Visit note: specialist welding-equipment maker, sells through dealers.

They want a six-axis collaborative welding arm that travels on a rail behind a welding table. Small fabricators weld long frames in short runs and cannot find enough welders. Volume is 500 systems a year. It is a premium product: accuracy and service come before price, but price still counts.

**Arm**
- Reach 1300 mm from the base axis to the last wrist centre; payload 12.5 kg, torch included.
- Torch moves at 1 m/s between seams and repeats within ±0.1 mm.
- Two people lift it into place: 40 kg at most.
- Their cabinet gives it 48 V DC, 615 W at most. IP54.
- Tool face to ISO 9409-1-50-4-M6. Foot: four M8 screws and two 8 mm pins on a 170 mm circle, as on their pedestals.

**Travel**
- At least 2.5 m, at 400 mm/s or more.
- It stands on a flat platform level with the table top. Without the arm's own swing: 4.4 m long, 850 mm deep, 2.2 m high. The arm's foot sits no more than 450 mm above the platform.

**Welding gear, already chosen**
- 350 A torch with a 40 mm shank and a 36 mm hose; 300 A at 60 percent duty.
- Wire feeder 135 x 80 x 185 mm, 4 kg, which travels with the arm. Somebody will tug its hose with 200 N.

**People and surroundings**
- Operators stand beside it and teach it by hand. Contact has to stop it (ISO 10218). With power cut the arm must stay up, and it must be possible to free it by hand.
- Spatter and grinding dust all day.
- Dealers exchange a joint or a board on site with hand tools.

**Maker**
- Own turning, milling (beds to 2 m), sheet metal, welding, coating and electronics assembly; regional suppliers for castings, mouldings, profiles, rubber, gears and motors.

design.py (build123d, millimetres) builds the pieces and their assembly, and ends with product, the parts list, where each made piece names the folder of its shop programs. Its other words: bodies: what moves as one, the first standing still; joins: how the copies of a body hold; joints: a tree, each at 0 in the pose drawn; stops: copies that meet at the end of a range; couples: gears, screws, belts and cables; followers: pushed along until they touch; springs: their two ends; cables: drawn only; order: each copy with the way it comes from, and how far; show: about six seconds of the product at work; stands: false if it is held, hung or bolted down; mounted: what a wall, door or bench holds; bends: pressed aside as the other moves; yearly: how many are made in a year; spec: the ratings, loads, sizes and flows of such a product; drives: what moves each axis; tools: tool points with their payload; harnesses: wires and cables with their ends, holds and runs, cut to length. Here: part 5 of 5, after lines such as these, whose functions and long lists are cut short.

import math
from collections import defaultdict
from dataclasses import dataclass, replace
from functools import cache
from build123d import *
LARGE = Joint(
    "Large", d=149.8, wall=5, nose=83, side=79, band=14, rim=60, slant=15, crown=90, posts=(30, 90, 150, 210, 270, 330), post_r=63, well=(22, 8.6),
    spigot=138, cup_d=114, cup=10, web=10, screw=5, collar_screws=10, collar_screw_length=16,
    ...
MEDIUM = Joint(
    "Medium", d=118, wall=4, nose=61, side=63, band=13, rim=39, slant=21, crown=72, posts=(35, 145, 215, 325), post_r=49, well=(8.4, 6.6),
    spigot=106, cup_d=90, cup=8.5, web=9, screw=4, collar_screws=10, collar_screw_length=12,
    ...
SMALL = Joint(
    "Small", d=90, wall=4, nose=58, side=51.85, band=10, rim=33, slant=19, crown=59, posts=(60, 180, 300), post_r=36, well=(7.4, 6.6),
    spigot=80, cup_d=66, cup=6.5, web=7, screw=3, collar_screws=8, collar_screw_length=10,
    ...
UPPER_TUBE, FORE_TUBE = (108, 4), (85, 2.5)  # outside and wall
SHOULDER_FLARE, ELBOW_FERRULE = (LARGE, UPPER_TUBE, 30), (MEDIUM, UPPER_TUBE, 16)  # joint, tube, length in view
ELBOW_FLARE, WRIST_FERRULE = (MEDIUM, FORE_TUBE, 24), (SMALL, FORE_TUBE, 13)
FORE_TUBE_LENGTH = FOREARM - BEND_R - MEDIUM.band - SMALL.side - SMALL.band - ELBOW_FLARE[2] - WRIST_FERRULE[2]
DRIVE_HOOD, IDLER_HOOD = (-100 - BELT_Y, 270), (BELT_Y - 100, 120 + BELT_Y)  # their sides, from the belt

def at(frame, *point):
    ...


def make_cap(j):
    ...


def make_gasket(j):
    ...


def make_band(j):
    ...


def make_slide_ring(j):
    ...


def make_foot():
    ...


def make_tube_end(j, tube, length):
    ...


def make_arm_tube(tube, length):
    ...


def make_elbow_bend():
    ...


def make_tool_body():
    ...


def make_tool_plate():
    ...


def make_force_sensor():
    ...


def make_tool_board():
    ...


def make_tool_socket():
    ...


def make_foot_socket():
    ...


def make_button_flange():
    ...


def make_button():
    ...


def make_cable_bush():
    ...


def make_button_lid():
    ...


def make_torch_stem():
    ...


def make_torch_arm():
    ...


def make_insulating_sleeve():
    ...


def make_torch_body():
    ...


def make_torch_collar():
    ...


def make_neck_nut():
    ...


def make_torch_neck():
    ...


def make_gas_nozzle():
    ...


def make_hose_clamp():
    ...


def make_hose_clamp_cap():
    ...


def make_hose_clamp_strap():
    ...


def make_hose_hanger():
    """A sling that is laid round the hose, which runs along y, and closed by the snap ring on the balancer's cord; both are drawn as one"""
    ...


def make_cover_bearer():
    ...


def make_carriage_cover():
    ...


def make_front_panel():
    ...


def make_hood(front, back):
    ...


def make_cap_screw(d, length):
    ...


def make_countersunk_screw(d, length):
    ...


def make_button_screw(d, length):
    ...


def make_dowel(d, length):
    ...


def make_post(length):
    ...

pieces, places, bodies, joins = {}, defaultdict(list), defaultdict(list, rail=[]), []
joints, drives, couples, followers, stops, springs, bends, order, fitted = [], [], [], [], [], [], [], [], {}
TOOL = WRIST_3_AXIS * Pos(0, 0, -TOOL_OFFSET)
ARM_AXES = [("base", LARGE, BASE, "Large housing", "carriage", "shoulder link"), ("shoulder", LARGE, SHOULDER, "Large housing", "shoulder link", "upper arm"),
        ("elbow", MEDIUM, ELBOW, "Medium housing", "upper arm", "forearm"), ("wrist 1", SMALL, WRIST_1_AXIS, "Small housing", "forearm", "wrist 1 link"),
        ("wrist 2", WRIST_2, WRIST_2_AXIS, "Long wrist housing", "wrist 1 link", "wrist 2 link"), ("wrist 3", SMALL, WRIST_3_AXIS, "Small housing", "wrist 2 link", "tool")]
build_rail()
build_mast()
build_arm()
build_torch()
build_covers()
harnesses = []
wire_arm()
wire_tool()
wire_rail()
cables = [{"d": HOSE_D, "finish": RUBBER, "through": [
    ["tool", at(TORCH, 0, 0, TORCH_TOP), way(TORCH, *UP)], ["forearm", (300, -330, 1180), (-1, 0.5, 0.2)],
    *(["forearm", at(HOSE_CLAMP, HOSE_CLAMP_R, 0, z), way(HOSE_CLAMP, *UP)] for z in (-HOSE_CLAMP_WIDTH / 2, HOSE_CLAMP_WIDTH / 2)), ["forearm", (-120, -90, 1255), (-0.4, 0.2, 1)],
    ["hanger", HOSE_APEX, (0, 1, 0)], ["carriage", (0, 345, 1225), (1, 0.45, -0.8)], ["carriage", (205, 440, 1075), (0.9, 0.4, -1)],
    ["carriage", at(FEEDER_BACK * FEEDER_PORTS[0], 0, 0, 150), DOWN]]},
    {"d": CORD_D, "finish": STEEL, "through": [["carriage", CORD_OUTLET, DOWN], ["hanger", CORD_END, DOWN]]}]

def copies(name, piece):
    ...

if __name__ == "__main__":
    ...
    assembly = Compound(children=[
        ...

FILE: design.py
        *copies("Shoulder flare", make_tube_end(*SHOULDER_FLARE)),  # Shoulder flare
        *copies("Elbow ferrule", make_tube_end(*ELBOW_FERRULE)),  # Elbow ferrule
        *copies("Forearm tube", make_arm_tube(FORE_TUBE, FORE_TUBE_LENGTH)),  # Forearm tube
        *copies("Elbow flare", make_tube_end(*ELBOW_FLARE)),  # Elbow flare
        *copies("Wrist ferrule", make_tube_end(*WRIST_FERRULE)),  # Wrist ferrule
        *copies("Elbow bend", make_elbow_bend()),  # Elbow bend
        *copies("Tool plate", make_tool_plate()),  # Tool plate
        *copies("Force sensor", make_force_sensor()),  # Force sensor
        *copies("Tool body", make_tool_body()),  # Tool body
        *copies("Cap screw M4x10", make_cap_screw(4, 10)),  # Cap screw M4x10
        *copies("Post 5", make_post(5)),  # Post 5
        *copies("Tool board", make_tool_board()),  # Tool board
        *copies("Button screw M3x5", make_button_screw(3, 5)),  # Button screw M3x5
        *copies("Tool socket", make_tool_socket()),  # Tool socket
        *copies("Foot socket", make_foot_socket()),  # Foot socket
        *copies("Foot", make_foot()),  # Foot
        *copies("Cap screw M8x35", make_cap_screw(8, 35)),  # Cap screw M8x35
        *copies("Large slide ring", make_slide_ring(LARGE)),  # Large slide ring
        *copies("Countersunk screw M5x16", make_countersunk_screw(5, 16)),  # Countersunk screw M5x16
        *copies("Large band", make_band(LARGE)),  # Large band
        *copies("Countersunk screw M4x12", make_countersunk_screw(4, 12)),  # Countersunk screw M4x12
        *copies("Medium band", make_band(MEDIUM)),  # Medium band
        *copies("Medium slide ring", make_slide_ring(MEDIUM)),  # Medium slide ring
        *copies("Countersunk screw M3x10", make_countersunk_screw(3, 10)),  # Countersunk screw M3x10
        *copies("Small band", make_band(SMALL)),  # Small band
        *copies("Small slide ring", make_slide_ring(SMALL)),  # Small slide ring
        *copies("Large gasket", make_gasket(LARGE)),  # Large gasket
        *copies("Sealing screw", make_button_screw(3, 8)),  # Sealing screw
        *copies("Large cap", make_cap(LARGE)),  # Large cap
        *copies("Medium gasket", make_gasket(MEDIUM)),  # Medium gasket
        *copies("Medium cap", make_cap(MEDIUM)),  # Medium cap
        *copies("Small gasket", make_gasket(SMALL)),  # Small gasket
        *copies("Small cap", make_cap(SMALL)),  # Small cap
        *copies("Button flange", make_button_flange()),  # Button flange
        *copies("Button", make_button()),  # Button
        *copies("Cable bush", make_cable_bush()),  # Cable bush
        *copies("Dowel 6x12", make_dowel(6, 12)),  # Dowel 6x12
        *copies("Torch stem", make_torch_stem()),  # Torch stem
        *copies("Button lid", make_button_lid()),  # Button lid
        *copies("Torch arm", make_torch_arm()),  # Torch arm
        *copies("Insulating sleeve", make_insulating_sleeve()),  # Insulating sleeve
        *copies("Torch body", make_torch_body()),  # Torch body
        *copies("Torch collar", make_torch_collar()),  # Torch collar
        *copies("Neck nut", make_neck_nut()),  # Neck nut
        *copies("Torch neck", make_torch_neck()),  # Torch neck
        *copies("Gas nozzle", make_gas_nozzle()),  # Gas nozzle
        *copies("Cap screw M4x20", make_cap_screw(4, 20)),  # Cap screw M4x20
        *copies("Hose clamp", make_hose_clamp()),  # Hose clamp
        *copies("Hose clamp strap", make_hose_clamp_strap()),  # Hose clamp strap
        *copies("Hose clamp cap", make_hose_clamp_cap()),  # Hose clamp cap
        *copies("Hose hanger", make_hose_hanger()),  # Hose hanger
        *copies("Cover bearer", make_cover_bearer()),  # Cover bearer
        *copies("Carriage cover", make_carriage_cover()),  # Carriage cover
        *copies("Front panel", make_front_panel()),  # Front panel
        *copies("Countersunk screw M6x30", make_countersunk_screw(6, 30)),  # Countersunk screw M6x30
        *copies("Button screw M5x12", make_button_screw(5, 12)),  # Button screw M5x12
        *copies("Drive hood", make_hood(*DRIVE_HOOD)),  # Drive hood
        *copies("Idler hood", make_hood(*IDLER_HOOD)),  # Idler hood
    ])


def pose(*values):
    return dict(zip(["rail", *(axis[0] for axis in ARM_AXES), "balancer"], values))


product = {
    "name": "Collaborative welding arm on a rail",
    "yearly": 500,
    "pieces": pieces, "bodies": bodies, "joins": joins, "joints": joints, "stops": stops, "couples": couples, "followers": followers, "springs": springs, "bends": bends, "drives": drives,
    "tools": [{"on": "Tool plate-1", "at": at(TOOL, 0, 0, 0), "payload_kg": 12.5}],  # the arm's whole rating, of which the torch and its holder take 2.1 kg
    "harnesses": harnesses, "cables": cables,
    "order": order,
    "show": [{"move": pose(120, -33, -20, -8, -20, -29, 30, 150), "seconds": 1},
             {"move": pose(120, -35, -42, 4, -28, -29, 44, 450), "seconds": 0.6},
             {"move": pose(-1300, -35, -42, 4, -28, -29, 44, 450), "seconds": 2.9, "steady": True},
             {"move": pose(-1300, -56, -39, 2, -27, -23, 48, 300), "seconds": 0.7, "steady": True},
             {"move": pose(-1300, -40, -30, -1, 8, -1, 14, 250), "seconds": 0.7, "steady": True},
             {"move": pose(-1100, -20, -10, 35, 20, 15, -20, 0), "seconds": 0.7},
             {"move": pose(0, 0, 0, 0, 0, 0, 0, 0), "seconds": 2.4}],
    "stands": False, "mounted": ["Stand-1", "Stand-2", "Stand-3"],
    # The arm weighs 33.5 kg; rail, carriage, mast and welding gear are estimated at 155 kg. Volts, watts and IP number are the arm's alone
    "spec": {"grams": 188500, "volts": 48, "watts": 615, "ip": 54, "mates": [["Tool plate-1", "PCD 50"], ["Foot-1", "PCD 170"]]},
}
